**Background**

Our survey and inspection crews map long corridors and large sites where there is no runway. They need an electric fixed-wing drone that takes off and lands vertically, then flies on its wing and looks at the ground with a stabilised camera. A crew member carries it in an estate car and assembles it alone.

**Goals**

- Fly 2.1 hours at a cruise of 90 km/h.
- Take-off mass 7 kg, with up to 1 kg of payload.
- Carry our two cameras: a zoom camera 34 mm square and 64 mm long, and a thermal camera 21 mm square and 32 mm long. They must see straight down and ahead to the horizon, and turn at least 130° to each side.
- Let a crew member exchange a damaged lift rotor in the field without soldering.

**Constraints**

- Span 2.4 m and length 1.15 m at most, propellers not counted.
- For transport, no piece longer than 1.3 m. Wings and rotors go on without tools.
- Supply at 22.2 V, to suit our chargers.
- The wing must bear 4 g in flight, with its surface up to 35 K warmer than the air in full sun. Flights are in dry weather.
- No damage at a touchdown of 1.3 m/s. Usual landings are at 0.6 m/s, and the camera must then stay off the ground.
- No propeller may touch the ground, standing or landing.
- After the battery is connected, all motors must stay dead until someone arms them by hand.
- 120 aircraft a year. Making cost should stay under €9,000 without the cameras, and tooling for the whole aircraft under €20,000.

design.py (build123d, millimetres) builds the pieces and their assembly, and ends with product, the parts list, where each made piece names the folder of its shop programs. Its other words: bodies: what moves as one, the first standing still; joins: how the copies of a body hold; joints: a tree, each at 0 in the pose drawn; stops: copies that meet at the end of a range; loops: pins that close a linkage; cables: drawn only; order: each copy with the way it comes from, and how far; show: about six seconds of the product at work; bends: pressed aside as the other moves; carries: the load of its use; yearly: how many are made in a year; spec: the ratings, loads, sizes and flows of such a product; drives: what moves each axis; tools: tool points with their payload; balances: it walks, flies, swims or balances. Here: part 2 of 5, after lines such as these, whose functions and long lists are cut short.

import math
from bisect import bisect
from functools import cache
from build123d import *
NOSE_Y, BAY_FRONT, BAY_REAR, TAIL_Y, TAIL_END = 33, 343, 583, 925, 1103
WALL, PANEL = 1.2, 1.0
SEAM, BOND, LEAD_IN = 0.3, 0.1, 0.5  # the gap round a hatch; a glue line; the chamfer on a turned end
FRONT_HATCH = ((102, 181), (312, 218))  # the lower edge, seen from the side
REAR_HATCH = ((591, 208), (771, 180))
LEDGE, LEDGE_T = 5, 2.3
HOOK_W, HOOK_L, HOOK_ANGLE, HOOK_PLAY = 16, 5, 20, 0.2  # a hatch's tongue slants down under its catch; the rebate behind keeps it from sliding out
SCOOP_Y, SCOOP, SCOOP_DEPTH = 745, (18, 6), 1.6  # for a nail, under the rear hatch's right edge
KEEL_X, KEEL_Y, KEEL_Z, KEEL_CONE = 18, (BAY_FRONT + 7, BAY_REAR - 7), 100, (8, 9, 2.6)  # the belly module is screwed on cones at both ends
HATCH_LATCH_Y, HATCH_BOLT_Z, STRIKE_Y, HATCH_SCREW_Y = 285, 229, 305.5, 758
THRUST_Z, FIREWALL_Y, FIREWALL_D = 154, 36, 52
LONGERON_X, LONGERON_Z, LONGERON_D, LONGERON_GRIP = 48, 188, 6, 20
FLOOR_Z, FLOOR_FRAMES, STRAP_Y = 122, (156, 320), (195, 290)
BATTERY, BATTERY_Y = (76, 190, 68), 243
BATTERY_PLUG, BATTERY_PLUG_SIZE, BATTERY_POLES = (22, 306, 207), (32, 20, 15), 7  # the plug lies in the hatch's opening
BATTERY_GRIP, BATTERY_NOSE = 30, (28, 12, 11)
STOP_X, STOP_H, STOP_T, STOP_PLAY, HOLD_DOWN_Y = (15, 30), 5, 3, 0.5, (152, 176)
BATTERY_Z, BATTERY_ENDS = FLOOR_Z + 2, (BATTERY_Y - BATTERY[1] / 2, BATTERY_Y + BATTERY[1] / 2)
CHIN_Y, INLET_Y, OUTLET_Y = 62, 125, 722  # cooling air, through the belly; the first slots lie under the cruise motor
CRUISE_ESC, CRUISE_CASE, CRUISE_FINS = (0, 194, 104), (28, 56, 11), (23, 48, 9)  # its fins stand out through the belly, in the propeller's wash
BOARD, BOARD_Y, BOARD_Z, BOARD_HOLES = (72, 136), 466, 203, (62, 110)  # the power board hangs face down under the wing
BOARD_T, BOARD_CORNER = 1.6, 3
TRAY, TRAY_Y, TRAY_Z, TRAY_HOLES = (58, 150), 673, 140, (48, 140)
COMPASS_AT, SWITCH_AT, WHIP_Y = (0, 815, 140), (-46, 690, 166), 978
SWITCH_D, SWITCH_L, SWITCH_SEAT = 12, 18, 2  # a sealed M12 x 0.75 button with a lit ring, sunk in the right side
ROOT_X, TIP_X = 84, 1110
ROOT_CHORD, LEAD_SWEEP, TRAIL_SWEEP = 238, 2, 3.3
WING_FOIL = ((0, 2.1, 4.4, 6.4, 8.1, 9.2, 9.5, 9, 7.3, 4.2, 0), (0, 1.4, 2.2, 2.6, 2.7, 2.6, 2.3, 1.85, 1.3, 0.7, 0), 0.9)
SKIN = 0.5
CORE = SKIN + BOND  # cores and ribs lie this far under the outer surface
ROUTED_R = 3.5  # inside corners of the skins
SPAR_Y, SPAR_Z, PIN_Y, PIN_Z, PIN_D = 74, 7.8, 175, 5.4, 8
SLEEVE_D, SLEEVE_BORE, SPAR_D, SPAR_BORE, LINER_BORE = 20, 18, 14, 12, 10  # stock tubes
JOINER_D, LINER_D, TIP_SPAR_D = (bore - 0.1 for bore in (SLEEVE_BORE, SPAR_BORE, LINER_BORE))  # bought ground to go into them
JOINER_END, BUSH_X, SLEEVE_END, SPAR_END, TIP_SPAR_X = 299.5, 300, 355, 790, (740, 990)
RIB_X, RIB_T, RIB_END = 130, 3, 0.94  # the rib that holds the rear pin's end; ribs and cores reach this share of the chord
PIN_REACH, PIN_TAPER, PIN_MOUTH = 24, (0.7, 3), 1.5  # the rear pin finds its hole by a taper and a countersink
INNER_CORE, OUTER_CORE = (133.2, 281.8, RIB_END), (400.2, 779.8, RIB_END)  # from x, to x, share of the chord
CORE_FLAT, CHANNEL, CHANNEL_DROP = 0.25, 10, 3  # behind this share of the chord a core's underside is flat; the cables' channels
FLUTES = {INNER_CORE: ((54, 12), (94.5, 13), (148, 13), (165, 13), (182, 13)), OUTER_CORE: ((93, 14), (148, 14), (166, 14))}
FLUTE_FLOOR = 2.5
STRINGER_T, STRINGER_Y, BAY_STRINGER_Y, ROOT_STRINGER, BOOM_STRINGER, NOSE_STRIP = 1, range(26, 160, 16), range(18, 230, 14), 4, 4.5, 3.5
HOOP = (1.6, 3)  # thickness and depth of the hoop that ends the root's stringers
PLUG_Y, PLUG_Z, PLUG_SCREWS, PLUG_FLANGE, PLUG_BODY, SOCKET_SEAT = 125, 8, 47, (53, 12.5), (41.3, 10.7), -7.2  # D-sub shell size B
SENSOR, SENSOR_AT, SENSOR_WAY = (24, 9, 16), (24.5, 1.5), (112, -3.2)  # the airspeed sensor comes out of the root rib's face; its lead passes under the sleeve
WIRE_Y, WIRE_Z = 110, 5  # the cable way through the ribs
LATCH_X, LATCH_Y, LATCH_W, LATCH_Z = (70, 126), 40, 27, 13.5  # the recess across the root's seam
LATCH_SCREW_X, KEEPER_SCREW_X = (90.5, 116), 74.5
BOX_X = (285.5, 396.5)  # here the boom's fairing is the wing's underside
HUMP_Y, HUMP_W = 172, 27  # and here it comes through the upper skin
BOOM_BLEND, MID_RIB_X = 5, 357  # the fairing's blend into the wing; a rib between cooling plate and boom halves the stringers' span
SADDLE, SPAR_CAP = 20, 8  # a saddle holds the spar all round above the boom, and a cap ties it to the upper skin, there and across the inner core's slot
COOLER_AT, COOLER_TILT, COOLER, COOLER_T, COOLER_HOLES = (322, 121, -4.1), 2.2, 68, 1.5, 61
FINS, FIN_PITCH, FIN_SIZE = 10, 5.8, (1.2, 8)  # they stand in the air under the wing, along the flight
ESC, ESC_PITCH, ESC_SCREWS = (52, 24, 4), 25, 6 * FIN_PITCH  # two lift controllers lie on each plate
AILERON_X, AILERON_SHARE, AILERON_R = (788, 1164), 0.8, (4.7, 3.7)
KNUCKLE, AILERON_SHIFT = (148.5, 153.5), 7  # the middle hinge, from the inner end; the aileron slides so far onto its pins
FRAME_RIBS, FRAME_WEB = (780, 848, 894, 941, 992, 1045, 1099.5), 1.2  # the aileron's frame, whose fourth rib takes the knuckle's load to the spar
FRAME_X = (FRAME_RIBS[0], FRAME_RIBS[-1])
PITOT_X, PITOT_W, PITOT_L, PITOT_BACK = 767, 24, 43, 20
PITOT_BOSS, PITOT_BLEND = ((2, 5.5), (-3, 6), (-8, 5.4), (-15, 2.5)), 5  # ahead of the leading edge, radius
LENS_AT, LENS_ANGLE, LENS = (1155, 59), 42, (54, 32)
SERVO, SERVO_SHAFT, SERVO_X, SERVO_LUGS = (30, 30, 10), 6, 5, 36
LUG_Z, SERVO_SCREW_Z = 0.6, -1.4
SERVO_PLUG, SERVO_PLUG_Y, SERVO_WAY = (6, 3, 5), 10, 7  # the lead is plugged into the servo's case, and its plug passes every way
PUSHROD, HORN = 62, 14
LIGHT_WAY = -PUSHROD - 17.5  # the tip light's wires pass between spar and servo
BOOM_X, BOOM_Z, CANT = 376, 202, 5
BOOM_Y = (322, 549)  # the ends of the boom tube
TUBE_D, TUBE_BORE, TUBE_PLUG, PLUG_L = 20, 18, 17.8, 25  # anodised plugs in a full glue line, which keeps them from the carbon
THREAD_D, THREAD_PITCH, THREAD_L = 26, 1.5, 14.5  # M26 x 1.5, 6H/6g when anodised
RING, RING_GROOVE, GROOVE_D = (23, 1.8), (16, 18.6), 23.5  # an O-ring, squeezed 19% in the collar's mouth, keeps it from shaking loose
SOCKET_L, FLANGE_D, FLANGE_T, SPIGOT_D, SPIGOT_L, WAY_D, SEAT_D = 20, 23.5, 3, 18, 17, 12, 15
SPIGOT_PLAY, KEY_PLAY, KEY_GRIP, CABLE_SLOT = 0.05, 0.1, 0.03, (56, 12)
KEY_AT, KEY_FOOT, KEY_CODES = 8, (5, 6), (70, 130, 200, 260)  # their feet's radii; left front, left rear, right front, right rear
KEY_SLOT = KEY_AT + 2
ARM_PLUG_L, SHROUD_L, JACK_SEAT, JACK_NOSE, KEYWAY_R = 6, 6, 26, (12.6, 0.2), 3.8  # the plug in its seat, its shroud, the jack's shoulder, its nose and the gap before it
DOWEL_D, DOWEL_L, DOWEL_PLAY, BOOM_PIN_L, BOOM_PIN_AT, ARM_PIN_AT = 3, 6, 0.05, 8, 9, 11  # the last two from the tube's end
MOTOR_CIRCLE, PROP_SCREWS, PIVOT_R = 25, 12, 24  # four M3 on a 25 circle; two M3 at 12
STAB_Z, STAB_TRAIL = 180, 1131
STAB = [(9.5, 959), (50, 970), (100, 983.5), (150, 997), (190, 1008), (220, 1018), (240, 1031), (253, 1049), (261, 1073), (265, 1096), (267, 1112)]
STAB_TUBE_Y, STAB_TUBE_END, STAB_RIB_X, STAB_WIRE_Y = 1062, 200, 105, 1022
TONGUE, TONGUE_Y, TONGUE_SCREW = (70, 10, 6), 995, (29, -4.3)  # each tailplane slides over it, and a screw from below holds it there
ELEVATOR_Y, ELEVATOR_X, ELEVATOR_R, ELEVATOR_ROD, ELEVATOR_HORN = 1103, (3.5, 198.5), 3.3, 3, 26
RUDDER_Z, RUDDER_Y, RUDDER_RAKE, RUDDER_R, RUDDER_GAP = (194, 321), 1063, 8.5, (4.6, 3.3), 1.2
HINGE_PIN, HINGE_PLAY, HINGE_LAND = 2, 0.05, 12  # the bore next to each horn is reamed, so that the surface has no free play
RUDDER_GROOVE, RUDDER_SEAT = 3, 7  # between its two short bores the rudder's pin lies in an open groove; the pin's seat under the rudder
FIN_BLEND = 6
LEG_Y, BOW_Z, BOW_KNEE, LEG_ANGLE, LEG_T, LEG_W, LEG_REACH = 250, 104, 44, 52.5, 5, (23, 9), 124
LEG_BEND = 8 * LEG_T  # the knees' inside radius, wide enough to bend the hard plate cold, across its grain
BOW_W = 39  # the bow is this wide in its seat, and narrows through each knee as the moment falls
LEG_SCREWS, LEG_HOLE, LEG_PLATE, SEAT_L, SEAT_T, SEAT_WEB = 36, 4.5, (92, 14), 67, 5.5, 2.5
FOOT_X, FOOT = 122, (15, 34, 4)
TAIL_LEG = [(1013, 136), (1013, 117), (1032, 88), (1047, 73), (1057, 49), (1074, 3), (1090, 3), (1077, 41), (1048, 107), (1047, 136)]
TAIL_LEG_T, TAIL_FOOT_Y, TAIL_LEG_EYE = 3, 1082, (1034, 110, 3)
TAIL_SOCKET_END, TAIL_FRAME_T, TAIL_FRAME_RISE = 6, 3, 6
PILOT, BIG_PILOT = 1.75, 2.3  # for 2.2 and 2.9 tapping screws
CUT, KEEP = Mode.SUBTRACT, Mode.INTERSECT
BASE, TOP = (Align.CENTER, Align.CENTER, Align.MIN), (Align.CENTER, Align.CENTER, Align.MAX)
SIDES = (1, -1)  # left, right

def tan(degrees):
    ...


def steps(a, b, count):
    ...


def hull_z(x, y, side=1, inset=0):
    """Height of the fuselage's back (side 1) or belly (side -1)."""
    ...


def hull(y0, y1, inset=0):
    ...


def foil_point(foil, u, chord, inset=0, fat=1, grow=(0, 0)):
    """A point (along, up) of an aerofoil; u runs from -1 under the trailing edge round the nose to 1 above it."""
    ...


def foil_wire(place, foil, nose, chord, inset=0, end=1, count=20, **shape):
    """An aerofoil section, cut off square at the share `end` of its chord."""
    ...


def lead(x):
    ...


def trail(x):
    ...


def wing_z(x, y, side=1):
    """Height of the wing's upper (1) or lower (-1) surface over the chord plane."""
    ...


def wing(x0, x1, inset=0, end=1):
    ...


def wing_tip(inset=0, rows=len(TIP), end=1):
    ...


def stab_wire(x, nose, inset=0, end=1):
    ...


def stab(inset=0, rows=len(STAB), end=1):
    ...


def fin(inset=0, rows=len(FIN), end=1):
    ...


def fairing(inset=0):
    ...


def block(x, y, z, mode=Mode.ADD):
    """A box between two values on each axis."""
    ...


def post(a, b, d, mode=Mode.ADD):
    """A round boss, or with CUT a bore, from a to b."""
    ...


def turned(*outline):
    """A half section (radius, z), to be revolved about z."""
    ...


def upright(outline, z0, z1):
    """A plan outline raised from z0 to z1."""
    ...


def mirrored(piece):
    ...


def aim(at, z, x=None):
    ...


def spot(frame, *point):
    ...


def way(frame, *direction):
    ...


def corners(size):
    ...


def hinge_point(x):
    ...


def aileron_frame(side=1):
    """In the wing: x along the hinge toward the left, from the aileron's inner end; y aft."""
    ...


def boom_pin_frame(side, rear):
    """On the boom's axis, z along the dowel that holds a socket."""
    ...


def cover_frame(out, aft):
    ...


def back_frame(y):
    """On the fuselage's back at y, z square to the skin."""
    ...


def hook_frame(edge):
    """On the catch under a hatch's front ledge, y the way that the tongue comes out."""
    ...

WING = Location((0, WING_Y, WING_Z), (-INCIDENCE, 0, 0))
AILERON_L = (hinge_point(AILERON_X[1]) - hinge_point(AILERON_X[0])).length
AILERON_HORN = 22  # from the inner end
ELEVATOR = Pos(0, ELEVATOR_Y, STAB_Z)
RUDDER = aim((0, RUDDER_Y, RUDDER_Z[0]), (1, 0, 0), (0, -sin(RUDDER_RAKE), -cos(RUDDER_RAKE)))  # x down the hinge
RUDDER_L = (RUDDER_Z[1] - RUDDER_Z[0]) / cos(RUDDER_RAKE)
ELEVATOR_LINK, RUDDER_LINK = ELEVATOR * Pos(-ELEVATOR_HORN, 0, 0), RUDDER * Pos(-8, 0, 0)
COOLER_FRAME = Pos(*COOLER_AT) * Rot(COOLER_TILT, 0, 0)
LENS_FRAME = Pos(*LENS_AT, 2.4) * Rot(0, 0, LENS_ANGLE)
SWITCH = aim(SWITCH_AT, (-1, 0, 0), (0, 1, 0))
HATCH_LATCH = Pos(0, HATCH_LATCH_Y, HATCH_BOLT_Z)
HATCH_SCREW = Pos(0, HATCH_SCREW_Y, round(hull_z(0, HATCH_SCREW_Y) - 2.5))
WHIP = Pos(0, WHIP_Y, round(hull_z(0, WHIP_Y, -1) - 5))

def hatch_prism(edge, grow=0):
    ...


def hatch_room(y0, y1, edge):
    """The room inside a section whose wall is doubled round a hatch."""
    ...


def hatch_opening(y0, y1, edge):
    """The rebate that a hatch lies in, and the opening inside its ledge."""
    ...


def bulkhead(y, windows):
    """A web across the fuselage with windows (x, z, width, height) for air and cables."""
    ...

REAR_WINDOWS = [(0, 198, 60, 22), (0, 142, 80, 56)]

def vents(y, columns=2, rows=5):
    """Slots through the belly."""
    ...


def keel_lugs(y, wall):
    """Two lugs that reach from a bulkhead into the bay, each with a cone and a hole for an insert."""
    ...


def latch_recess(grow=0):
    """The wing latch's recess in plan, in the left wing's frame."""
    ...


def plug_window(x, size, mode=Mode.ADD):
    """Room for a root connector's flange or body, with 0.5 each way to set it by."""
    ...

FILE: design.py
def make_rear_section():
    with BuildPart() as frames:
        add(bulkhead((BAY_REAR - 3, BAY_REAR + 1.5), REAR_WINDOWS))
        for side in SIDES:
            post((side * LONGERON_X, BAY_REAR, LONGERON_Z), (side * LONGERON_X, BAY_REAR + LONGERON_GRIP + 2, LONGERON_Z), 10)
            block((side * LONGERON_X, side * 90), (BAY_REAR, BAY_REAR + LONGERON_GRIP), (LONGERON_Z - 2, LONGERON_Z + 2))
            block((side * (KEEL_X - 0.8), side * (KEEL_X + 0.8)), (BAY_REAR, BAY_REAR + 55), (90, KEEL_Z + 10))  # behind the keel lugs
        for x, y in corners(TRAY_HOLES):
            post((x, TRAY_Y + y, 90), (x, TRAY_Y + y, TRAY_Z), 6.5)
        block((-60, 60), (COMPASS_AT[1] - 12, COMPASS_AT[1] + 12), (COMPASS_AT[2] - 1.2, COMPASS_AT[2]))
        with Locations(SWITCH * Pos(0, 0, -SWITCH_SEAT)):
            Cylinder(10.5, 14, align=BASE)
    with BuildPart() as room:
        add(hatch_room(BAY_REAR, TAIL_Y - 8, REAR_HATCH))
        add(hull(TAIL_Y - 2, TAIL_Y + 12, LEDGE_T + 0.2))
        add(frames, mode=CUT)
    (y0, z0), (y1, z1) = REAR_HATCH
    with BuildPart() as scoop:
        with BuildSketch(Plane.YZ):
            with Locations((SCOOP_Y, z0 + (z1 - z0) * (SCOOP_Y - y0) / (y1 - y0))):
                SlotOverall(*SCOOP, rotation=math.degrees(math.atan2(z1 - z0, y1 - y0)))
        extrude(amount=-60)
        add(hull(BAY_REAR, TAIL_Y, SCOOP_DEPTH), mode=CUT)
    with BuildPart() as holes:
        add(scoop)
        for side in SIDES:
            post((side * LONGERON_X, BAY_REAR - 1, LONGERON_Z), (side * LONGERON_X, BAY_REAR + LONGERON_GRIP + 0.5, LONGERON_Z), LONGERON_D + 0.2)
        for x, y in corners(TRAY_HOLES):
            post((x, TRAY_Y + y, TRAY_Z - 9), (x, TRAY_Y + y, TRAY_Z + 1), BIG_PILOT)
        with Locations(SWITCH):
            Cylinder(9, 14, align=BASE)
            Cylinder(SWITCH_D / 2 + 0.15, 8)
        with Locations(HATCH_SCREW * Pos(0, 0, -2)):
            Cylinder(2, 8, align=TOP)
        add(vents(OUTLET_Y))  # the air leaves past the radio's fins
    lug = HATCH_SCREW.position.Z - 2
    with BuildPart() as p:
        add(hull(BAY_REAR, TAIL_Y))
        add(hull(TAIL_Y - 3, TAIL_Y + 8, WALL + 0.15))  # spigot for the tail section
        add(room, mode=CUT)
        add(hatch_opening(BAY_REAR, TAIL_Y, REAR_HATCH), mode=CUT)
        block((-5, 5), (HATCH_SCREW_Y - 5, REAR_HATCH[1][0] + 2), (lug - 6, lug))  # lug for the hatch's screw
        block((-5, 5), (REAR_HATCH[1][0] - 3, REAR_HATCH[1][0] + 2), (lug - 1, hull_z(5, REAR_HATCH[1][0] + 2) - 1.3))
        add(keel_lugs(KEEL_Y[1], BAY_REAR + 0.5))
        add(holes, mode=CUT)
    return p.part


def hatch_panel(y0, y1, edge):
    with BuildPart() as p:
        add(hull(y0, y1))
        add(hatch_prism(edge, -SEAM), mode=KEEP)
        add(hull(y0 - 1, y1 + 1, PANEL), mode=CUT)
        with BuildSketch(Plane(hook_frame(edge) * Plane.YZ.location)):  # the tongue, with its lead-in
            Polygon((-HOOK_L, -2), (11.5, -2), (7, -HOOK_PLAY), (1 - HOOK_L, -HOOK_PLAY), (-HOOK_L, -0.9), align=None)
        extrude(amount=HOOK_W / 2, both=True)
    return p.part


def make_front_hatch():
    plug_x, plug_y, plug_z = BATTERY_PLUG
    back = plug_y - BATTERY_GRIP - 2 * STOP_PLAY
    with BuildPart() as fins:
        block((-0.8, 0.8), HOLD_DOWN_Y, (BATTERY_Z + BATTERY[2] + 1.5, 250))
        block((plug_x - 1.2, plug_x + 1.2), (back - 10, back), (plug_z + 4, 250))
        add(hull(NOSE_Y, BAY_FRONT, PANEL / 2), mode=KEEP)
    with BuildPart() as p:
        add(hatch_panel(NOSE_Y, BAY_FRONT, FRONT_HATCH))
        with Locations(back_frame(FRONT_HATCH[0][0])):
            Box(22, 3, 6, mode=CUT)
        with Locations(HATCH_LATCH):
            block((-9, 9), (-17, 17), (3, hull_z(9, HATCH_LATCH_Y - 17) - HATCH_BOLT_Z - 0.2))
            for side in SIDES:
                block((side * 6, side * 9), (0, 17), (3, hull_z(9, HATCH_LATCH_Y) - HATCH_BOLT_Z - 0.1))
            block((-6.1, 6.1), (-14.1, 14.1), (0, 10), CUT)
        add(fins)
    return p.part


def make_rear_hatch():
    with BuildPart() as p:
        add(hatch_panel(BAY_REAR, TAIL_Y - 8, REAR_HATCH))
        with Locations(HATCH_SCREW):
            with Locations((0, 0, -2)):
                Cylinder(5, 3.4, align=BASE)
            Cylinder(3.2, 6, align=BASE, mode=CUT)
            Cylinder(1.7, 6, mode=CUT)
    return p.part


def make_latch_strike():
    with BuildPart() as p:
        with BuildSketch():
            with Locations((0, -1)):
                RectangleRounded(24, 9, 1.5)
            SlotOverall(4.6, 3.4, mode=CUT)
        extrude(amount=1.5)
    return p.part


def make_firewall():
    with BuildPart() as p:
        with BuildSketch():
            Circle(FIREWALL_D / 2)
            Circle(5, mode=CUT)
            with PolarLocations(MOTOR_CIRCLE / 2, 4, 45):
                Circle(1.7, mode=CUT)
            with PolarLocations(17, 4):  # cooling air
                Circle(4.5, mode=CUT)
        extrude(amount=3)
    return p.part


def make_battery_floor():
    with BuildPart() as p:
        with BuildSketch():
            RectangleRounded(BATTERY[0] + 8, BATTERY[1], 8)
            with Locations(*[(side * (BATTERY[0] / 2 + 5), y - BATTERY_Y) for side in SIDES for y in STRAP_Y]):
                RectangleRounded(10, 23, 1, mode=CUT)
            with Locations((0, CRUISE_ESC[1] - BATTERY_Y)):  # the cruise controller comes out through this window
                RectangleRounded(50, 60, 8, mode=CUT)
            with Locations((0, 52)):
                RectangleRounded(50, 42, 8, mode=CUT)
        extrude(amount=2)
    return p.part


def make_avionics_tray():
    with BuildPart() as p:
        with BuildSketch():
            RectangleRounded(*TRAY, 4)
            with Locations(*corners(TRAY_HOLES)):
                Circle(1.6, mode=CUT)
            with Locations((0, -22)):
                RectangleRounded(24, 44, 6, mode=CUT)
            with Locations((0, 68)):
                SlotOverall(24, 7, mode=CUT)
        extrude(amount=2)
    return p.part


def make_power_board():
    with BuildPart() as p:
        with BuildSketch():
            RectangleRounded(*BOARD, BOARD_CORNER)
            with Locations(*corners(BOARD_HOLES)):
                Circle(1.6, mode=CUT)
        extrude(amount=BOARD_T)
    return p.part


# ======================================================================== Legs
BOW_FLAT = BOW_KNEE - (LEG_BEND + LEG_T / 2) * tan(LEG_ANGLE / 2)  # half the straight part under the belly
LEG_L = LEG_REACH - BOW_KNEE + BOW_FLAT  # a leg's straight part


def make_leg_bow():
    knee = Pos(BOW_FLAT, 0, -LEG_BEND - LEG_T / 2)
    with BuildPart() as p:
        with BuildSketch():
            Rectangle(BOW_FLAT, BOW_W, align=(Align.MIN, Align.CENTER))
            with Locations((LEG_SCREWS / 2, 0)):
                Circle(LEG_HOLE / 2, mode=CUT)
        extrude(amount=LEG_T / 2, both=True)
        for angle, wide in zip(steps(0, LEG_ANGLE, 6), steps(BOW_W, LEG_W[0], 6)):
            with BuildSketch(Plane(knee * Rot(0, angle, 0) * Pos(0, 0, LEG_BEND + LEG_T / 2) * Plane.YZ.location)):
                Rectangle(wide, LEG_T)
        loft()
        with BuildSketch(Plane(knee * Rot(0, LEG_ANGLE, 0) * Pos(0, 0, LEG_BEND))):
            Polygon((0, -LEG_W[0] / 2), (LEG_L, -LEG_W[1] / 2), (LEG_L, LEG_W[1] / 2), (0, LEG_W[0] / 2), align=None)
        extrude(amount=LEG_T)
        mirror(about=Plane.YZ)
    return p.part


def make_leg_plate():
    with BuildPart() as p:
        with BuildSketch():
            RectangleRounded(*LEG_PLATE, 3)
            with GridLocations(LEG_SCREWS, 1, 2, 1):
                Circle(2, mode=CUT)
        extrude(amount=LEG_T)
    return p.part


def foot_pad():
    with BuildPart() as pad:
        with BuildSketch():
            Ellipse(FOOT[0] / 2, FOOT[1] / 2)
        extrude(amount=FOOT[2])
        fillet(pad.edges().filter_by(GeomType.ELLIPSE), 1.5)
    return pad.part


def make_foot():
    toe = Pos(BOW_FLAT - FOOT_X, 0, BOW_Z - LEG_BEND - LEG_T / 2) * Rot(0, LEG_ANGLE, 0) * Pos(LEG_L, 0, LEG_BEND + LEG_T / 2)
    with BuildPart() as p:
        add(foot_pad())
        with BuildSketch(Plane((toe * Pos(2, 0, 0)).position, x_dir=(0, 1, 0), z_dir=way(toe, -1, 0, 0))):
            RectangleRounded(LEG_W[1] + 4, LEG_T + 3.2, 2)
        extrude(amount=9)
        split(bisect_by=Plane.XY)
        with Locations(toe):
            block((-12, 0), (-LEG_W[1] / 2 - 0.7, LEG_W[1] / 2 + 0.7), (-LEG_T / 2 - 0.15, LEG_T / 2 + 0.15), CUT)
    return p.part


def make_tail_leg():
    with BuildPart() as p:
        with BuildSketch() as outline:
            Polygon(*[(y - TAIL_FOOT_Y, z) for y, z in TAIL_LEG], align=None)
            fillet(outline.vertices().filter_by_position(Axis.Y, 10, 125), 20)
            with Locations((TAIL_LEG_EYE[0] - TAIL_FOOT_Y, TAIL_LEG_EYE[1])):
                Circle(TAIL_LEG_EYE[2] / 2, mode=CUT)
        extrude(amount=TAIL_LEG_T)
    return p.part


def make_tail_foot():
    (front, low), (rear, _) = TAIL_LEG[5:7]
    with BuildPart() as p:
        add(foot_pad())
        with BuildSketch(Plane.XY.offset(1)):
            with Locations((0, -1)):
                RectangleRounded(TAIL_LEG_T + 3.5, 23, 2)
        extrude(amount=8)
        block((-TAIL_LEG_T / 2 - 0.15, TAIL_LEG_T / 2 + 0.15), (front - TAIL_FOOT_Y - 2.5, rear - TAIL_FOOT_Y + 0.2), (low, 12), CUT)
    return p.part


# ======================================================================== Servo bays, shared by wings and tail
@cache
def servo_surround(out, aft, top=20):
    """The material round a servo, in its linkage's frame."""
    with BuildPart() as p:
        with Locations(cover_frame(out, aft)):
            block((-out * (SERVO[0] / 2 + 10.5), out * (SERVO[0] / 2 + 2.5)), (-24.5, 24.5), (-20, top))
    return p.part


@cache
def servo_pocket(out, aft):
    """The room for a servo, its cover, its arm and its lead."""
    with BuildPart() as p:
        with Locations(cover_frame(out, aft)):
            Box(SERVO[0] + 0.6, SERVO[1] + 0.6, SERVO[2] + 0.4)
            block((-SERVO[0] / 2 - 1.2, SERVO[0] / 2 + 1.2), (-22.7, 22.7), (-15, -SERVO[2] / 2 - 0.1))
            block((-SERVO[0] / 2 - 0.3, SERVO[0] / 2 + 0.3), (-21.8, 21.8), (-15, LUG_Z))
            for end in SIDES:
                post((0, end * SERVO_LUGS / 2, 0), (0, end * SERVO_LUGS / 2, 5.7), PILOT)
            post((0, aft * SERVO_PLUG_Y, 0), (-out * 27, aft * SERVO_PLUG_Y, 0), SERVO_WAY)
            block((0, -out * (SERVO[0] / 2 + 1.2)), (aft * SERVO_PLUG_Y - 3, aft * SERVO_PLUG_Y + 3), (-15, 0))  # the lead follows the servo out
        block((-out * 3.5, out * SERVO_X), (-PUSHROD - 8.5, -PUSHROD + 8.5), (-15, 4.2))
    return p.part


def horn(out):
    """A control horn, in its linkage's frame."""
    with BuildPart() as p:
        with BuildSketch(Plane.YZ):
            with BuildLine():
                Polyline((-3, -HORN), (0.8, -2), (13, -1.8), (2.6, -HORN - 1.5))
                ThreePointArc((2.6, -HORN - 1.5), (0, -HORN - 3), (-3, -HORN))
            make_face()
            with Locations((0, -HORN)):
                Circle(1.1, mode=CUT)
        extrude(amount=2, dir=(out, 0, 0))
    return p.part


def make_servo_cover():
    with BuildPart() as p:
        with BuildSketch(Plane.XY.offset(-SERVO[2] / 2 - 0.2)):
            RectangleRounded(SERVO[0] + 2, 45, 1)
        extrude(amount=-1)
        with GridLocations(1, SERVO_LUGS + 0.4, 1, 2):
            block((-4, 4), (-3, 3), (-5.5, -LUG_Z))
        with GridLocations(1, SERVO_LUGS, 1, 2):
            post((0, 0, -7), (0, 0, SERVO_SCREW_Z), 4.4, CUT)
            post((0, 0, -7), (0, 0, 0), 2.4, CUT)
    return p.part


# ======================================================================== Wing, drawn as the left one
def rounded(points, radius):
    with BuildSketch() as outline:
        Polygon(*points, align=None)
        fillet(outline.vertices(), radius)
    return outline.sketch


def hump_outline(grow=0):
    half = HUMP_W / 2 + grow
    return rounded([(BOOM_X - half, HUMP_Y - grow), (BOOM_X + half, HUMP_Y - grow), (BOOM_X + half, 250), (BOOM_X - half, 250)], 8 + grow)


def pitot_outline(grow=0):
    half, back = PITOT_W / 2 + grow, lead(PITOT_X) + PITOT_BACK + grow
    return rounded([(PITOT_X - half, 0), (PITOT_X + half, 0), (PITOT_X + half, back), (PITOT_X - half, back)], ROUTED_R + 0.5 + grow)


def aileron_outline():
    return rounded([tuple(spot(aileron_frame(), x, y, 0))[:2] for x, y in ((-0.5, -3), (340, -3), (340, 60), (-0.5, 60))], ROUTED_R)


def servo_outline(grow=0):
    middle = aileron_frame() * Pos(AILERON_HORN, 0, 0) * cover_frame(1, 1)
    return rounded([tuple(spot(middle, x - 4, y, 0))[:2] for x, y in ((-21 - grow, -24 - grow), (21 + grow, -24 - grow), (21 + grow, 24 + grow), (-21 - grow, 24 + grow))], ROUTED_R + grow)


def skin_cuts(face, side):
    """What the router takes out of the upper (1) or the outer lower (-1) skin."""
    own = [("latch notch", latch_recess(2)), ("boom notch", hump_outline(BOND))] if face > 0 else [("servo window", servo_outline(BOND))]
    return own + [("pitot notch", pitot_outline(BOND))] * (side > 0) + [("aileron notch", aileron_outline())]


UPPER_SKIN, INNER_SKIN, OUTER_SKIN = (ROOT_X + SEAM, TIP_X - BOND), (ROOT_X + SEAM, BOX_X[0] - BOND), (BOX_X[1] + BOND, TIP_X - BOND)


def skin(span, face, side, cuts=()):
    with BuildPart() as p:
        add(wing(*span))
        add(wing(span[0] - 1, span[1] + 1, SKIN, 0.997), mode=CUT)
        split(bisect_by=Plane.XY.offset(face * BOND / 2), keep=Keep.TOP if face > 0 else Keep.BOTTOM)
        for _, outline in cuts:
            add(upright(outline, -30, 30), mode=CUT)
        if side < 0:
            mirror(about=Plane.YZ, mode=Mode.REPLACE)
    return p.part


def make_left_upper_skin():
    return skin(UPPER_SKIN, 1, 1, skin_cuts(1, 1))


def make_right_upper_skin():
    return skin(UPPER_SKIN, 1, -1, skin_cuts(1, -1))


def make_left_inner_skin():
    return skin(INNER_SKIN, -1, 1)


def make_right_inner_skin():
    return skin(INNER_SKIN, -1, -1)


def make_left_outer_skin():
    return skin(OUTER_SKIN, -1, 1, skin_cuts(-1, 1))


def make_right_outer_skin():
    return skin(OUTER_SKIN, -1, -1, skin_cuts(-1, -1))


def rib_holes(x):
    """Lightening holes and the cable way: (y, z, d)."""
    places = (lead(x) + 0.55 * (SPAR_Y - 8 - lead(x)), WIRE_Y, WIRE_Y + 22)
    return [(y, (wing_z(x, y) + wing_z(x, y, -1)) / 2, round(wing_z(x, y) - wing_z(x, y, -1) - 9)) for y in places]


def make_rib_a():
    """Lies flat: its x is the wing's y, its y the wing's z."""
    station = RIB_X + RIB_T
    with BuildPart() as p:
        with BuildSketch():
            add(Face(foil_wire(lambda y, z: (y, z, 0), WING_FOIL, lead(station), trail(station) - lead(station), CORE, RIB_END)))
            for y, z, d in ((SPAR_Y, SPAR_Z, SLEEVE_D + 0.2), (PIN_Y, PIN_Z, PIN_D + 0.2), *rib_holes(RIB_X)):
                with Locations((y, z)):
                    Circle(d / 2, mode=CUT)
        extrude(amount=RIB_T)
    return p.part


def core_point(x, share):
    """On the underside of a core, in the wing's frame."""
    y, z = foil_point(WING_FOIL, -math.sqrt(share), trail(x) - lead(x), CORE)
    return Vector(x, lead(x) + y, z)


def core_frame(span, side=1):
    """A core stands on z = 0 of this frame, with its flat underside."""
    x0, x1, end = span
    a, b, c = (Vector(side * p.X, p.Y, p.Z + BOND / 2) for p in (core_point(x0, CORE_FLAT), core_point(x1, CORE_FLAT), core_point(x0, end)))
    flat = Plane(a, z_dir=(b - a).cross(c - a) * side)
    return aim(flat.intersect(Axis((side * x0, 0, 0), (0, 0, 1))), flat.z_dir, flat.z_dir.cross(Vector(0, -1, 0)))

def core_slots(span):
    """Round-bottomed slots, open at the top: name, width, and the two ends of the round's axis in the left core's frame."""
    x0, x1, _ = span
    spar, drop = (SLEEVE_D, CHANNEL_DROP) if span == INNER_CORE else (SPAR_D, 0)
    slots = [("spar", spar + 2 * BOND, [(x, SPAR_Y, SPAR_Z) for x in (x0, x1)])]
    slots += [(name, CHANNEL, [(x, rib_holes(x)[k][0], rib_holes(x)[k][1] - drop * (k > 0)) for x in (x0, x1)]) for k, name in enumerate(("hoses", "front cables", "rear cables"))]
    flutes = [(f"flute at {y}", wide, [Vector(x, y, FLUTE_FLOOR + wide / 2) for x in (0, x1 - x0)]) for y, wide in FLUTES[span]]
    return [(name, wide, [spot(core_frame(span).inverse(), *end) for end in ends]) for name, wide, ends in slots] + flutes


def core_tail(span):
    """The ends of a core's rear face, in the left core's frame."""
    return [spot(core_frame(span).inverse(), *core_point(x, span[2])) for x in span[:2]]


def hose_notch():
    """The corner that the left outer core leaves for the pitot's hoses, in its frame."""
    x, y = PITOT_X - PITOT_W / 2 - 5 - OUTER_CORE[0], rib_holes(PITOT_X)[0][0] + CHANNEL
    return rounded([(x, -20), (x + 60, -20), (x + 60, y), (x, y)], CHANNEL / 2 + 1)


def core(span, side):
    x0, x1, end = span
    (_, near, _), (_, far, _) = core_tail(span)
    with BuildPart() as p:
        add(core_frame(span).inverse() * wing(x0 - 1, x1 + 1, CORE, end + 0.02))
        with BuildSketch():
            Polygon((0, -10), (x1 - x0, -10), (x1 - x0, far), (0, near), align=None)
        extrude(amount=40, mode=KEEP)
        for _, wide, (a, b) in core_slots(span):
            with BuildSketch(Plane(a - (b - a) * 0.05, x_dir=(b - a).cross(Vector(0, 0, -1)), z_dir=b - a)):
                with Locations((0, 15)):
                    SlotCenterToCenter(30, wide, rotation=90)
            extrude(amount=1.1 * (b - a).length, mode=CUT)
        if span == OUTER_CORE and side > 0:
            add(upright(hose_notch(), -1, 40), mode=CUT)
        if side < 0:
            mirror(about=Plane.YZ, mode=Mode.REPLACE)
    return p.part


def make_left_inner_core():
    return core(INNER_CORE, 1)


def make_right_inner_core():
    return core(INNER_CORE, -1)


def make_left_outer_core():
    return core(OUTER_CORE, 1)


def make_right_outer_core():
    return core(OUTER_CORE, -1)


def stringers(x, places, faces, depth):
    """Thin webs along the span, under the upper (1) and over the lower (-1) skin; the wing's inside trims them."""
    for y in places:
        for face in faces:
            block(x, (y - STRINGER_T / 2, y + STRINGER_T / 2), (wing_z(x[1], y, face) - face * (CORE + depth), face * 40))


def nose_strip(x):
    """It backs the seam between the two skins."""
    with Locations(Pos(x[0], lead(x[0]), 0) * Rot(0, 0, LEAD_SWEEP)):
        block((-1, x[1] - x[0] + 2), (-1, NOSE_STRIP), (-20, 20))


def make_spar_cap():
    """x along the sleeve from the inner core's inner end, z up from the sleeve's axis."""
    x0, x1, _ = INNER_CORE
    near, far = (wing_z(x, SPAR_Y - SPAR_CAP / 2) - CORE - SPAR_Z for x in (x0, x1))
    with BuildPart() as p:
        with BuildSketch(Plane.XZ):
            Polygon((0, 0), (x1 - x0, 0), (x1 - x0, far), (0, near), align=None)
        extrude(amount=SPAR_CAP / 2, both=True)
        post((-1, 0, 0), (x1 - x0 + 1, 0, 0), SLEEVE_D + 2 * BOND, CUT)
    return p.part


def make_rear_pin():
    """z from its free end."""
    with BuildPart() as p:
        (drop, long), r, length = PIN_TAPER, PIN_D / 2, RIB_X + RIB_T - ROOT_X + PIN_REACH
        revolve(turned((r - 1, 0), (r - drop, 0), (r, long), (r, length), (r - 1, length)))
    return p.part


@cache
def make_left_root_rib():
    face, (sensor_y, sensor_z), boss = ROOT_X + SEAM, SENSOR_AT, PLUG_FLANGE[0] / 2 + 1.5
    with BuildPart() as tray:  # flush in the upper skin's notch
        add(wing(face, LATCH_X[1] + 5))
        add(upright(latch_recess(2 - BOND), LATCH_Z - 1.5, 40), mode=KEEP)
    with BuildPart() as pockets:
        for y in ((8, SPAR_Y - 13), (SPAR_Y + 13, PLUG_Y - boss), (PLUG_Y + boss, PIN_Y - 7), (PIN_Y + 7, ROOT_CHORD)):
            block((face + 2, face + 10), y, (-20, 30))
        block((face, face + 11), (0, sensor_y + SENSOR[0] / 2 + 1.5), (-20, sensor_z + SENSOR[1] / 2 + 1.5), CUT)
        add(wing(face + 1, face + 11, CORE + 1.3, 0.9), mode=KEEP)
    bay = (face + 1, RIB_X)
    with BuildPart() as cage:  # its stringers carry both skins as far as the next rib, where a hoop joins their ends
        with BuildSketch(Plane.YZ.offset(RIB_X)):
            Rectangle(2 * ROOT_CHORD, 60)
            Polygon(*[(y, wing_z(RIB_X, y, side) - side * (CORE + HOOP[1])) for side in SIDES for y in BAY_STRINGER_Y[:-2][::-side]], align=None, mode=CUT)
        extrude(amount=-HOOP[0])
        block((ROOT_X, face + 9), (-10, ROOT_CHORD), (-25, 35))
        add(pockets, mode=CUT)
        stringers(bay, BAY_STRINGER_Y, SIDES, ROOT_STRINGER)
        nose_strip(bay)
        post((SENSOR_WAY[0], SPAR_Y - 2, SENSOR_WAY[1]), (SENSOR_WAY[0], SPAR_Y + 2, SENSOR_WAY[1]), 2.4, CUT)
    with BuildPart() as p:
        add(wing(face, RIB_X - BOND, CORE, 0.98))
        add(cage, mode=KEEP)
        add(tray)
        for x in LATCH_SCREW_X:
            post((x, LATCH_Y, LATCH_Z - 8), (x, LATCH_Y, LATCH_Z - 1), 6)
            post((x, LATCH_Y, LATCH_Z - 9), (x, LATCH_Y, LATCH_Z + 1), PILOT, CUT)
        add(upright(latch_recess(), LATCH_Z, 40), mode=CUT)
        for y, z, d in ((SPAR_Y, SPAR_Z, SLEEVE_D), (PIN_Y, PIN_Z, PIN_D)):
            post((ROOT_X, y, z), (face + 1, y, z), d + (3 if d == SLEEVE_D else 5.5))  # the latch draws these pads against the fuselage
            post((ROOT_X, y, z), (RIB_X, y, z), d + 0.2, CUT)
        with Locations(Plane.YZ.offset(face) * Pos(sensor_y, sensor_z)):
            Box(SENSOR[0] + 0.3, SENSOR[1] + 0.3, 2 * SENSOR[2] + 3, mode=CUT)
        plug_window((ROOT_X, ROOT_X + 1.5), PLUG_FLANGE, CUT)
        plug_window((ROOT_X, face + 10), PLUG_BODY, CUT)
        for end in SIDES:
            post((ROOT_X, PLUG_Y + end * PLUG_SCREWS / 2, PLUG_Z), (face + 10, PLUG_Y + end * PLUG_SCREWS / 2, PLUG_Z), PILOT, CUT)
    return p.part


def make_right_root_rib():
    return mirrored(make_left_root_rib())


@cache
def make_left_boom_fairing():
    level = WING.inverse()  # the boom lies level, the wing doesn't
    with BuildPart() as outline:  # all of the fairing that the upper skin leaves room for
        block((BOX_X[0], BOX_X[1]), (-10, 260), (-40, -BOND / 2))
        add(upright(hump_outline(), -10, 30))
    with BuildPart() as frames:
        add(COOLER_FRAME * Solid.make_box(COOLER + 2, COOLER + 2, 6, Plane((-COOLER / 2 - 1, -COOLER / 2 - 1, -3))))
        block((BOOM_X - HUMP_W / 2 - 1, BOOM_X + HUMP_W / 2 + 1), (HUMP_Y - 1, 260), (-40, 30))
        block((BOOM_X - 20, BOOM_X + 20), (SPAR_Y - 6, SPAR_Y + 6), (-40, 5))
        block((BOX_X[0] - 5, BOX_X[1] + 5), (-10, 15), (-40, 30))
        block((BOX_X[0] - 5, BOX_X[1] + 5), (HUMP_Y + 14, 260), (-40, 30))
    with BuildPart() as room:
        add(wing(BOX_X[0] + 1.2, BOX_X[1] - 1.2, 1.2, 0.9))
        add(level * fairing(1))
        add(frames, mode=CUT)
    with BuildPart() as ribs:  # their outer halves carry the lower skins
        for x in (BOX_X[0] - 3.5, BOX_X[1] - 1.5):
            add(wing(x, x + 5, CORE, RIB_END))
            for y, z, d in rib_holes(x):
                post((x - 1, y, z), (x + 6, y, z), d, CUT)
        for x in (BOX_X[0], BOX_X[1] - 1.2):
            block((x, x + 1.2), (20, 150), (wing_z(x, 150, -1) + 0.3, 0))
    with BuildPart() as rib:
        with BuildSketch(Plane.YZ.offset(MID_RIB_X)):
            Rectangle(2 * ROOT_CHORD, 60)
            with Locations((COOLER_AT[1], 6.5)):  # the leads' window
                RectangleRounded(2 * ESC_PITCH, 10, 3, mode=CUT)
            y, z, d = rib_holes(MID_RIB_X)[0]
            with Locations((y, z)):
                Circle(d / 2, mode=CUT)
        extrude(amount=FRAME_WEB)
    with BuildPart() as roof:
        stringers(BOX_X, [y for y in BAY_STRINGER_Y if y < HUMP_Y - 8], [1], BOOM_STRINGER)
        for y in range(HUMP_Y, round(trail(BOX_X[1])) - 13, 11):  # where the wing is thin they stand on its floor
            block(BOX_X, (y - STRINGER_T / 2, y + STRINGER_T / 2), (wing_z(BOX_X[1], y, -1) + 0.9, 30))
        add(rib)
        block(BOX_X, (SPAR_Y - SPAR_CAP / 2, SPAR_Y + SPAR_CAP / 2), (SPAR_Z, 30))
        block((SLEEVE_END + 1, BOX_X[1]), (SPAR_Y - SADDLE / 2, SPAR_Y + SADDLE / 2), (0, 30))
        add(wing(BOX_X[0] - 1, BOX_X[1] + 1, CORE, RIB_END), mode=KEEP)
    with BuildPart() as holes:
        for rear in (0, 1):
            pin = level * boom_pin_frame(1, rear)
            post(spot(pin, 0, 0, 0), spot(pin, 0, 0, 2 * TUBE_D), DOWEL_D + 0.2)
        post(spot(level, BOOM_X, BOOM_Y[0] - 1, BOOM_Z), spot(level, BOOM_X, BOOM_Y[1] + 1, BOOM_Z), TUBE_D + 0.2)
        post((BOX_X[0] - 5, SPAR_Y, SPAR_Z), (SLEEVE_END + 0.5, SPAR_Y, SPAR_Z), SLEEVE_D + 0.2)
        post((SLEEVE_END, SPAR_Y, SPAR_Z), (BOX_X[1] + 5, SPAR_Y, SPAR_Z), SPAR_D + 0.2)
        with Locations(COOLER_FRAME):
            block((-COOLER / 2 - 0.2, COOLER / 2 + 0.2), (-COOLER / 2 - 0.2, COOLER / 2 + 0.2), (-4, COOLER_T))
            Box(COOLER - 13, COOLER - 13, 8)
            for x, y in corners((COOLER_HOLES, COOLER_HOLES)):
                post((x, y, 0), (x, y, 8), PILOT)
    with BuildPart() as p:
        add(wing(BOX_X[0] - 1, BOX_X[1] + 10))
        add(level * fairing())
        fillet(p.edges(Select.NEW).sort_by(SortBy.LENGTH)[-1], BOOM_BLEND)
        add(outline, mode=KEEP)
        add(room, mode=CUT)
        add([ribs.part, roof.part])
        with Locations(*[COOLER_FRAME * Pos(x, y, 1) for x, y in corners((COOLER_HOLES, COOLER_HOLES))]):
            Cylinder(2.8, 6.5, align=BASE)
        add(holes, mode=CUT)
    return p.part


def make_right_boom_fairing():
    return mirrored(make_left_boom_fairing())


def cooler_section():
    """The extrusion that the cooling plate is sawn from: across, up."""
    (thick, high), half = FIN_SIZE, COOLER / 2
    fins = [(FIN_PITCH * (k - (FINS - 1) / 2) + across, up) for k in range(FINS) for across, up in ((-thick / 2, 0), (-thick / 2, -high), (thick / 2, -high), (thick / 2, 0))]
    return [(-half, 0), *fins, (half, 0), (half, COOLER_T), (-half, COOLER_T)]


def make_cooling_plate():
    with BuildPart() as p:
        with BuildSketch(Plane.XZ):
            Polygon(*cooler_section(), align=None)
        extrude(amount=COOLER / 2, both=True)
        for x, y in corners((COOLER_HOLES, COOLER_HOLES)) + corners((ESC_SCREWS, ESC_PITCH)):
            post((x, y, 0), (x, y, COOLER_T), 2.4, CUT)
    return p.part


def make_spar_bush():
    with BuildPart() as p:
        Cylinder(SLEEVE_BORE / 2 - BOND, SLEEVE_END - BUSH_X, align=BASE)
        chamfer(p.edges().sort_by(Axis.Z)[-1], LEAD_IN)
        Hole(SPAR_D / 2 + BOND)
    return p.part


def aileron_nose(grow=0, past=0):
    with BuildPart() as p:
        with Locations(aileron_frame() * Pos(0.5 - past, 0, 0) * Rot(0, 90, 0)):
            Cone(AILERON_R[0] + grow, AILERON_R[1] + grow, AILERON_L - 1 + 2 * past, align=BASE)
    return p.part


@cache
def make_left_aileron_frame():
    link = aileron_frame() * Pos(AILERON_HORN, 0, 0)
    with BuildPart() as webs:
        block((FRAME_X[0] - 1, AILERON_X[0] - 1), (0, 250), (-20, 30))
        block((FRAME_X[0], SPAR_END + 3), (SPAR_Y - 9, SPAR_Y + 9), (-20, 30))
        post((SPAR_END, SPAR_Y, SPAR_Z), (TIP_SPAR_X[1] + 2, SPAR_Y, SPAR_Z), LINER_BORE + 1.8)
        block((FRAME_X[0], FRAME_X[1] + 1), (SPAR_Y - FRAME_WEB / 2, SPAR_Y + FRAME_WEB / 2), (-20, 30))
        nose_strip(FRAME_X)
        for inner, x in zip(FRAME_RIBS, FRAME_RIBS[1:]):
            block((x - FRAME_WEB, x), (0, hinge_point(x).Y - 6.5), (-20, 30))
            stringers((inner, x), [y for y in STRINGER_Y if lead(x) + 8 < y < hinge_point(x).Y - 8], SIDES, 3 if inner == FRAME_X[0] else 4)
        with Locations(aileron_frame()):
            block((-2, AILERON_L), (-7.2, -5.6), (-20, 20))
            block(KNUCKLE, (-7, 0), (-1.2, 1.2))
            post((KNUCKLE[0], 0, 0), (KNUCKLE[1], 0, 0), 4.8)
        add(link * servo_surround(1, 1, 6.6))
    with BuildPart() as flush:  # fills the lower skin's window
        add(wing(*FRAME_X))
        add(upright(servo_outline(), -10, 1), mode=KEEP)
    with BuildPart() as holes:
        post((FRAME_X[0] - 1, SPAR_Y, SPAR_Z - 0.1), (SPAR_END + 0.5, SPAR_Y, SPAR_Z - 0.1), SPAR_D + 0.4)
        post((SPAR_END, SPAR_Y, SPAR_Z), (TIP_SPAR_X[1] + 0.5, SPAR_Y, SPAR_Z), TIP_SPAR_D + 0.3)
        post((TIP_SPAR_X[1], SPAR_Y, SPAR_Z), (TIP_SPAR_X[1] + 6, SPAR_Y, SPAR_Z), 6)  # powder and glue come out here
        for x in FRAME_RIBS[2:]:
            post((x - 3, WIRE_Y, WIRE_Z), (x + 2, WIRE_Y, WIRE_Z), 7)
        for y, z, d in rib_holes(FRAME_X[0]):
            post((FRAME_X[0] - 1, y, z), (AILERON_X[0], y, z), d)
        post(spot(link, -10, LIGHT_WAY, 3), spot(link, 45, LIGHT_WAY, 3), 3)
        for a, b, play in ((-10, 1, HINGE_PLAY), (KNUCKLE[0] - 1, KNUCKLE[1] + 1, 0.25)):
            post(spot(aileron_frame(), a, 0, 0), spot(aileron_frame(), b, 0, 0), HINGE_PIN + play)
        add(link * servo_pocket(1, 1))
    with BuildPart() as p:
        add(wing(*FRAME_X, CORE, 0.88))
        add(webs, mode=KEEP)
        add(flush)
        add(holes, mode=CUT)
    return p.part


def make_right_aileron_frame():
    return mirrored(make_left_aileron_frame())


@cache
def make_left_aileron():
    frame, notch = aileron_frame(), (KNUCKLE[0] - AILERON_SHIFT - 0.6, KNUCKLE[1] + 0.6)
    with BuildPart() as tip:
        add(wing_tip())
        with Locations(frame):
            block((0.5, AILERON_L - 0.5), (0, 60), (-20, 20), KEEP)
    with BuildPart() as room:
        add(wing(AILERON_X[0] - 5, TIP_X - 8, 0.8, 0.96))
        with Locations(frame):
            block((AILERON_HORN + 4, AILERON_L), (1.5, 60), (-20, 20), KEEP)
            block((notch[0] - 2, notch[1] + 7), (0, 4.5), (-20, 20), CUT)
            with Locations((AILERON_L / 2, 0, 0)), GridLocations(85, 1, 3, 1):
                Box(1, 120, 40, mode=CUT)
            with Locations((AILERON_L / 2, 8, -3)), GridLocations(85, 1, 4, 1):  # powder comes out here
                Cylinder(2.5, 7)
    with BuildPart() as p:
        add(wing(AILERON_X[0] - 3, TIP_X))
        with Locations(frame):
            block((0.5, AILERON_L - 0.5), (0, 60), (-20, 20), KEEP)
        add([tip.part, aileron_nose()])
        add(room, mode=CUT)
        add(frame * Pos(AILERON_HORN, 0, 0) * horn(1))
        with Locations(frame):  # the middle hinge lies in the nose
            block(notch, (-6, 2.9), (-2.8, 2.8), CUT)
        for a, b in ((0, 10.5), (notch[1] - 1, notch[1] + 5), (AILERON_L, AILERON_L - 10.5)):
            post(spot(frame, a, 0, 0), spot(frame, b, 0, 0), HINGE_PIN + 0.1, CUT)
    return p.part


def make_right_aileron():
    return mirrored(make_left_aileron())


def lens_prism(grow=0):
    with BuildSketch() as outline:
        with Locations(Pos(*LENS_AT) * Rot(0, 0, LENS_ANGLE)):
            RectangleRounded(LENS[0] + 2 * grow, LENS[1] + 2 * grow, 11 + grow)
    return upright(outline.sketch, -20, 30)


@cache
def make_left_wing_tip():
    with BuildPart() as room:
        add(wing_tip(0.9, 6, 0.55))
        add(lens_prism(1.5), mode=CUT)
        block((TIP_X - 1, TIP_X + 1), (0, 200), (-20, 30), CUT)
        with BuildSketch(Plane.YZ.offset(FRAME_X[1])):
            with Locations((SPAR_Y + 14, 5)):
                SlotOverall(56, 7.5)
        extrude(amount=TIP_X + 3 - FRAME_X[1])
    with BuildPart() as p:
        add(wing(FRAME_X[1], TIP_X + 0.5, CORE, 0.74))  # the plug between the skins
        block((FRAME_X[1] - 1, TIP_X + 1), (0, lead(TIP_X) + 8), (-20, 30), CUT)
        add(wing_tip())
        add(room, mode=CUT)
        add(lens_prism(), mode=CUT)
        with Locations(aileron_frame()):
            block((300, AILERON_L + 0.3), (-2, 60), (-20, 20), CUT)
            post((AILERON_L, 0, 0), (AILERON_L + 7, 0, 0), HINGE_PIN + 0.25, CUT)
        add(aileron_nose(0.5, 0.8), mode=CUT)
        with Locations(LENS_FRAME):
            post((0, 10, 0), (0, LENS[1] / 2 + 6, 0), 3.6, CUT)
    return p.part


def make_right_wing_tip():
    return mirrored(make_left_wing_tip())


@cache
def make_left_lens():
    with BuildPart() as p:
        add(wing_tip())
        add(lens_prism(-BOND), mode=KEEP)
        with Locations(LENS_FRAME):
            post((0, LENS[1] / 2, 0), (0, LENS[1] / 2 - 9, 0), 6, CUT)
    return p.part


def make_right_lens():
    return mirrored(make_left_lens())


def make_pitot_mount():
    nose = lead(PITOT_X)
    with BuildPart() as boss:
        for ahead, r in PITOT_BOSS:
            with BuildSketch(Plane((PITOT_X, nose - ahead, 0), x_dir=(0, 0, 1), z_dir=(0, -1, 0))):
                Circle(r)
        loft()
    with BuildPart() as p:
        add(wing(PITOT_X - PITOT_W, PITOT_X + PITOT_W))
        add(boss)
        fillet(p.edges(Select.NEW), PITOT_BLEND)
        add(upright(pitot_outline(), -20, 20), mode=KEEP)
        post((PITOT_X, nose - 3, 0), (PITOT_X, nose + 9, 0), 6.2, CUT)
        with BuildSketch(Plane((PITOT_X, nose, -3.2))):  # the hoses turn toward the root here
            Polygon((-3.4, 8), (3.4, 8), (3.4, PITOT_BACK + 1), (-9, PITOT_BACK + 1), align=None)
        extrude(amount=9, mode=CUT)
    return p.part


# ======================================================================== Tail
def rudder_nose(grow=0):
    with BuildPart() as p:
        with Locations(RUDDER * Pos(3, 0, 0) * Rot(0, -90, 0)):
            Cone(RUDDER_R[0] + grow, RUDDER_R[1] + grow, RUDDER_L + 6, align=BASE)
    return p.part


def rudder_zone(ahead, grow, gap):
    """All behind the hinge, with the round nose, between the rudder's two end cuts."""
    with BuildPart() as p:
        with Locations(RUDDER):
            block((10, -RUDDER_L - 15), (-ahead, 60), (-15, 15))
        add(rudder_nose(grow))
        block((-20, 20), (1000, 1200), (RUDDER_Z[0] + gap, RUDDER_Z[1] - gap), KEEP)
    return p.part


def make_tail_section():
    (leg_front, leg_top), leg_rear = TAIL_LEG[0], TAIL_LEG[-1][0]
    socket = (leg_front - TAIL_SOCKET_END, leg_rear + TAIL_SOCKET_END)
    with BuildPart() as frames:
        block((-3.2, 3.2), socket, (110, leg_top + 2))
        for y, inward in zip(socket, SIDES):
            block((-30, 30), (y, y + inward * TAIL_FRAME_T), (110, leg_top + TAIL_FRAME_RISE))
        post((-20, STAB_TUBE_Y, STAB_Z), (20, STAB_TUBE_Y, STAB_Z), PIN_D + 3)
        add(RUDDER_LINK * servo_surround(-1, 1))
        with Locations(WHIP):
            Cylinder(6, 8, align=BASE)
    with BuildPart() as room:
        add(hull(TAIL_Y - 1, TAIL_END - 15, WALL))
        add(fin(0.8, 9, 0.52))
        add(frames, mode=CUT)
    with BuildPart() as root:  # the tailplane's root, through the fin
        extrude(Face(stab_wire(-STAB[0][0] + BOND, STAB[0][1])), 2 * (STAB[0][0] - BOND), (1, 0, 0))
        block((-20, 20), (ELEVATOR_Y - ELEVATOR_R - 0.5, 1200), (150, 200), CUT)
        with Locations(ELEVATOR):
            block((-3, 3), (-6, 0), (-ELEVATOR_R, ELEVATOR_R))
            post((-3, 0, 0), (3, 0, 0), 2 * ELEVATOR_R + 0.2)
    with BuildPart() as holes:
        add(rudder_zone(3, 0.5, 0))
        post(spot(RUDDER, RUDDER_SEAT + 1.5, 0, 0), spot(RUDDER, -RUDDER_L - 15, 0, 0), HINGE_PIN + BOND)
        add(RUDDER_LINK * servo_pocket(-1, 1))
        for y, d in ((STAB_TUBE_Y, PIN_D + 0.2), (ELEVATOR_Y, ELEVATOR_ROD + HINGE_PLAY)):
            post((-20, y, STAB_Z), (20, y, STAB_Z), d)
        post((-20, STAB_WIRE_Y, STAB_Z), (0, STAB_WIRE_Y, STAB_Z), 7)  # the elevator servo's lead
        block((-TAIL_LEG_T / 2 - 0.15, TAIL_LEG_T / 2 + 0.15), (leg_front - 0.2, leg_rear + 0.8), (100, leg_top))
        with Locations(WHIP):
            Cylinder(2.1, 20)
    with BuildPart() as p:
        add(hull(TAIL_Y, TAIL_END))
        add(fin())
        fillet(p.edges(Select.NEW), FIN_BLEND)
        add(root)
        with BuildSketch(Plane(WHIP)):  # the pad above the radio aerial
            with Locations((0, 10)):
                SlotOverall(40, 11, rotation=90)
        extrude(amount=9)
        add(room, mode=CUT)
        with BuildSketch(Plane((0, TONGUE_Y, STAB_Z))) as tongue:
            Rectangle(*TONGUE[:2])
            chamfer(tongue.vertices(), 1)
            with GridLocations(2 * TONGUE_SCREW[0], 1, 2, 1):
                Circle(PILOT / 2, mode=CUT)
        extrude(amount=TONGUE[2] / 2, both=True)
        add(holes, mode=CUT)
    return p.part


def make_rudder():
    with BuildPart() as p:
        add(fin())
        add(rudder_zone(0, 0, RUDDER_GAP), mode=KEEP)
        with BuildSketch(Plane(RUDDER * Pos(2, 0, 0) * Rot(0, -90, 0))):  # lightening channel
            with Locations((0, 9.5)):
                SlotOverall(12, 3.6, rotation=90)
        extrude(amount=RUDDER_L + 8, mode=CUT)
        add(RUDDER_LINK * horn(-1))
        post(spot(RUDDER, -0.4, 0, 0), spot(RUDDER, 0.4 - RUDDER_L, 0, 0), 4)  # thrust bosses at both ends
        with BuildSketch(Plane(RUDDER * Pos(-HINGE_LAND, 0, 0) * Rot(0, -90, 0))):  # the pin's groove opens into the fin's cove
            with Locations((0, -5)):
                SlotCenterToCenter(10, RUDDER_GROOVE, rotation=90)
        extrude(amount=RUDDER_L - 2 * HINGE_LAND, mode=CUT)
        post(spot(RUDDER, HINGE_LAND + 1 - RUDDER_L, 0, 0), spot(RUDDER, -RUDDER_L - 2, 0, 0), HINGE_PIN + 0.2, CUT)
        post(spot(RUDDER, 2, 0, 0), spot(RUDDER, -HINGE_LAND - 1, 0, 0), HINGE_PIN + HINGE_PLAY, CUT)
    return p.part


def tailplane(side):
    link = Pos(ELEVATOR_HORN, ELEVATOR_Y, STAB_Z)
    ribs, (screw_x, screw_z) = (STAB[0][0], STAB_RIB_X, STAB_TUBE_END - 3), TONGUE_SCREW
    with BuildPart() as frames:
        for k, x in enumerate(ribs):
            block((x - (k == 0), x + 1.2), (900, 1200), (150, 200))
        post((0, STAB_TUBE_Y, STAB_Z), (STAB_TUBE_END + 2, STAB_TUBE_Y, STAB_Z), PIN_D + 2)
        block((0, STAB_TUBE_END), (STAB_TUBE_Y - 0.5, STAB_TUBE_Y + 0.5), (150, 200))
        with Locations((0, TONGUE_Y, STAB_Z)):
            Box(TONGUE[0] + 2.6, TONGUE[1] + 2.6, TONGUE[2] + 2.6)
            post((screw_x, 0, -12), (screw_x, 0, 0), 7)
        if side < 0:
            add(link * servo_surround(1, -1))
    with BuildPart() as room:
        add(stab(PANEL, 7, 0.9))
        block((0, 300), (ELEVATOR_Y - ELEVATOR_R - 1.5, 1200), (150, 200), CUT)
        add(frames, mode=CUT)
    with BuildPart() as holes:
        block((0, ELEVATOR_X[1] + 0.6), (ELEVATOR_Y - 2.6, 1200), (150, 200))
        post((0, ELEVATOR_Y, STAB_Z), (ELEVATOR_X[1] + 0.6, ELEVATOR_Y, STAB_Z), 2 * ELEVATOR_R + 1)
        post((0, ELEVATOR_Y, STAB_Z), (ELEVATOR_X[1] + 9, ELEVATOR_Y, STAB_Z), ELEVATOR_ROD + 0.3)
        post((0, STAB_TUBE_Y, STAB_Z), (STAB_TUBE_END + 5, STAB_TUBE_Y, STAB_Z), PIN_D + 0.3)
        with Locations((0, TONGUE_Y, STAB_Z)):
            Box(TONGUE[0] + 0.6, TONGUE[1] + 0.6, TONGUE[2] + 0.3)
            post((screw_x, 0, -12), (screw_x, 0, screw_z), 4.6)
            post((screw_x, 0, -12), (screw_x, 0, 0), 2.6)
        for k, x in enumerate(ribs):  # for the lead and the powder
            for y, d in ((STAB_WIRE_Y + 10 * k, 7), (STAB_TUBE_Y + 15, 5.5)):
                post((x - 2, y, STAB_Z), (x + 3, y, STAB_Z), d)
        if side < 0:
            add(link * servo_pocket(1, -1))
    with BuildPart() as p:
        add(stab())
        add(room, mode=CUT)
        add(holes, mode=CUT)
        if side < 0:
            mirror(about=Plane.YZ, mode=Mode.REPLACE)
    return p.part


def make_left_tailplane():
    return tailplane(1)


def make_right_tailplane():
    return tailplane(-1)


def elevator(side):
    """About its hinge; the right half carries the horn."""
    chord = STAB_TRAIL - ELEVATOR_Y
    with BuildPart() as p:
        with BuildSketch(Plane.YZ.offset(side * ELEVATOR_X[0])):
            with BuildLine():
                Polyline((0, ELEVATOR_R), (chord, 0.5), (chord, -0.5), (0, -ELEVATOR_R))
                ThreePointArc((0, -ELEVATOR_R), (-ELEVATOR_R, 0), (0, ELEVATOR_R))
            make_face()
            with Locations((-ELEVATOR_R, 0)):  # the rod is bonded in a groove, open toward the tailplane's cove
                SlotCenterToCenter(2 * ELEVATOR_R, ELEVATOR_ROD + 2 * BOND, mode=CUT)
            Polygon((2.6, -2.2), (17, -0.75), (17, 0.75), (2.6, 2.2), align=None, mode=CUT)
        extrude(amount=ELEVATOR_X[1] - ELEVATOR_X[0], dir=(side, 0, 0))
        if side < 0:
            add(Pos(-ELEVATOR_HORN, 0, 0) * horn(-1))
    return p.part


def make_left_elevator():
    return elevator(1)


def make_right_elevator():
    return elevator(-1)


# ======================================================================== Arms and pods
def boom_socket(code):
    """z outward from its face, x down: there lie the dowel and the first key's slot."""
    r, (near, far), end = THREAD_D / 2, RING_GROOVE, -SOCKET_L - PLUG_L
    with BuildPart() as p:
        revolve(turned((SPIGOT_D / 2 + LEAD_IN, 0), (r - 1, 0), (r, -1), (r, -near), (GROOVE_D / 2, -near), (GROOVE_D / 2, -far), (r, -far), (r, -SOCKET_L), (TUBE_PLUG / 2, -SOCKET_L),
                       (TUBE_PLUG / 2, end + LEAD_IN), (TUBE_PLUG / 2 - LEAD_IN, end), (WAY_D / 2, end), (WAY_D / 2, -JACK_SEAT), (SEAT_D / 2, -JACK_SEAT), (SEAT_D / 2, -SPIGOT_L - 0.5),
                       (SPIGOT_D / 2, -SPIGOT_L - 0.5), (SPIGOT_D / 2, -LEAD_IN)))
        with Locations(Rot(0, 0, 0), Rot(0, 0, -code)):
            block((0, r + 1), (-(DOWEL_D + KEY_PLAY) / 2, (DOWEL_D + KEY_PLAY) / 2), (-KEY_SLOT, 0), CUT)
        post((0, 0, -SOCKET_L - BOOM_PIN_AT), (r, 0, -SOCKET_L - BOOM_PIN_AT), DOWEL_D + DOWEL_PLAY, CUT)
    return p.part


def make_boom_socket_a():
    return boom_socket(KEY_CODES[0])


def make_boom_socket_b():
    return boom_socket(KEY_CODES[1])


def make_boom_socket_c():
    return boom_socket(KEY_CODES[2])


def make_boom_socket_d():
    return boom_socket(KEY_CODES[3])
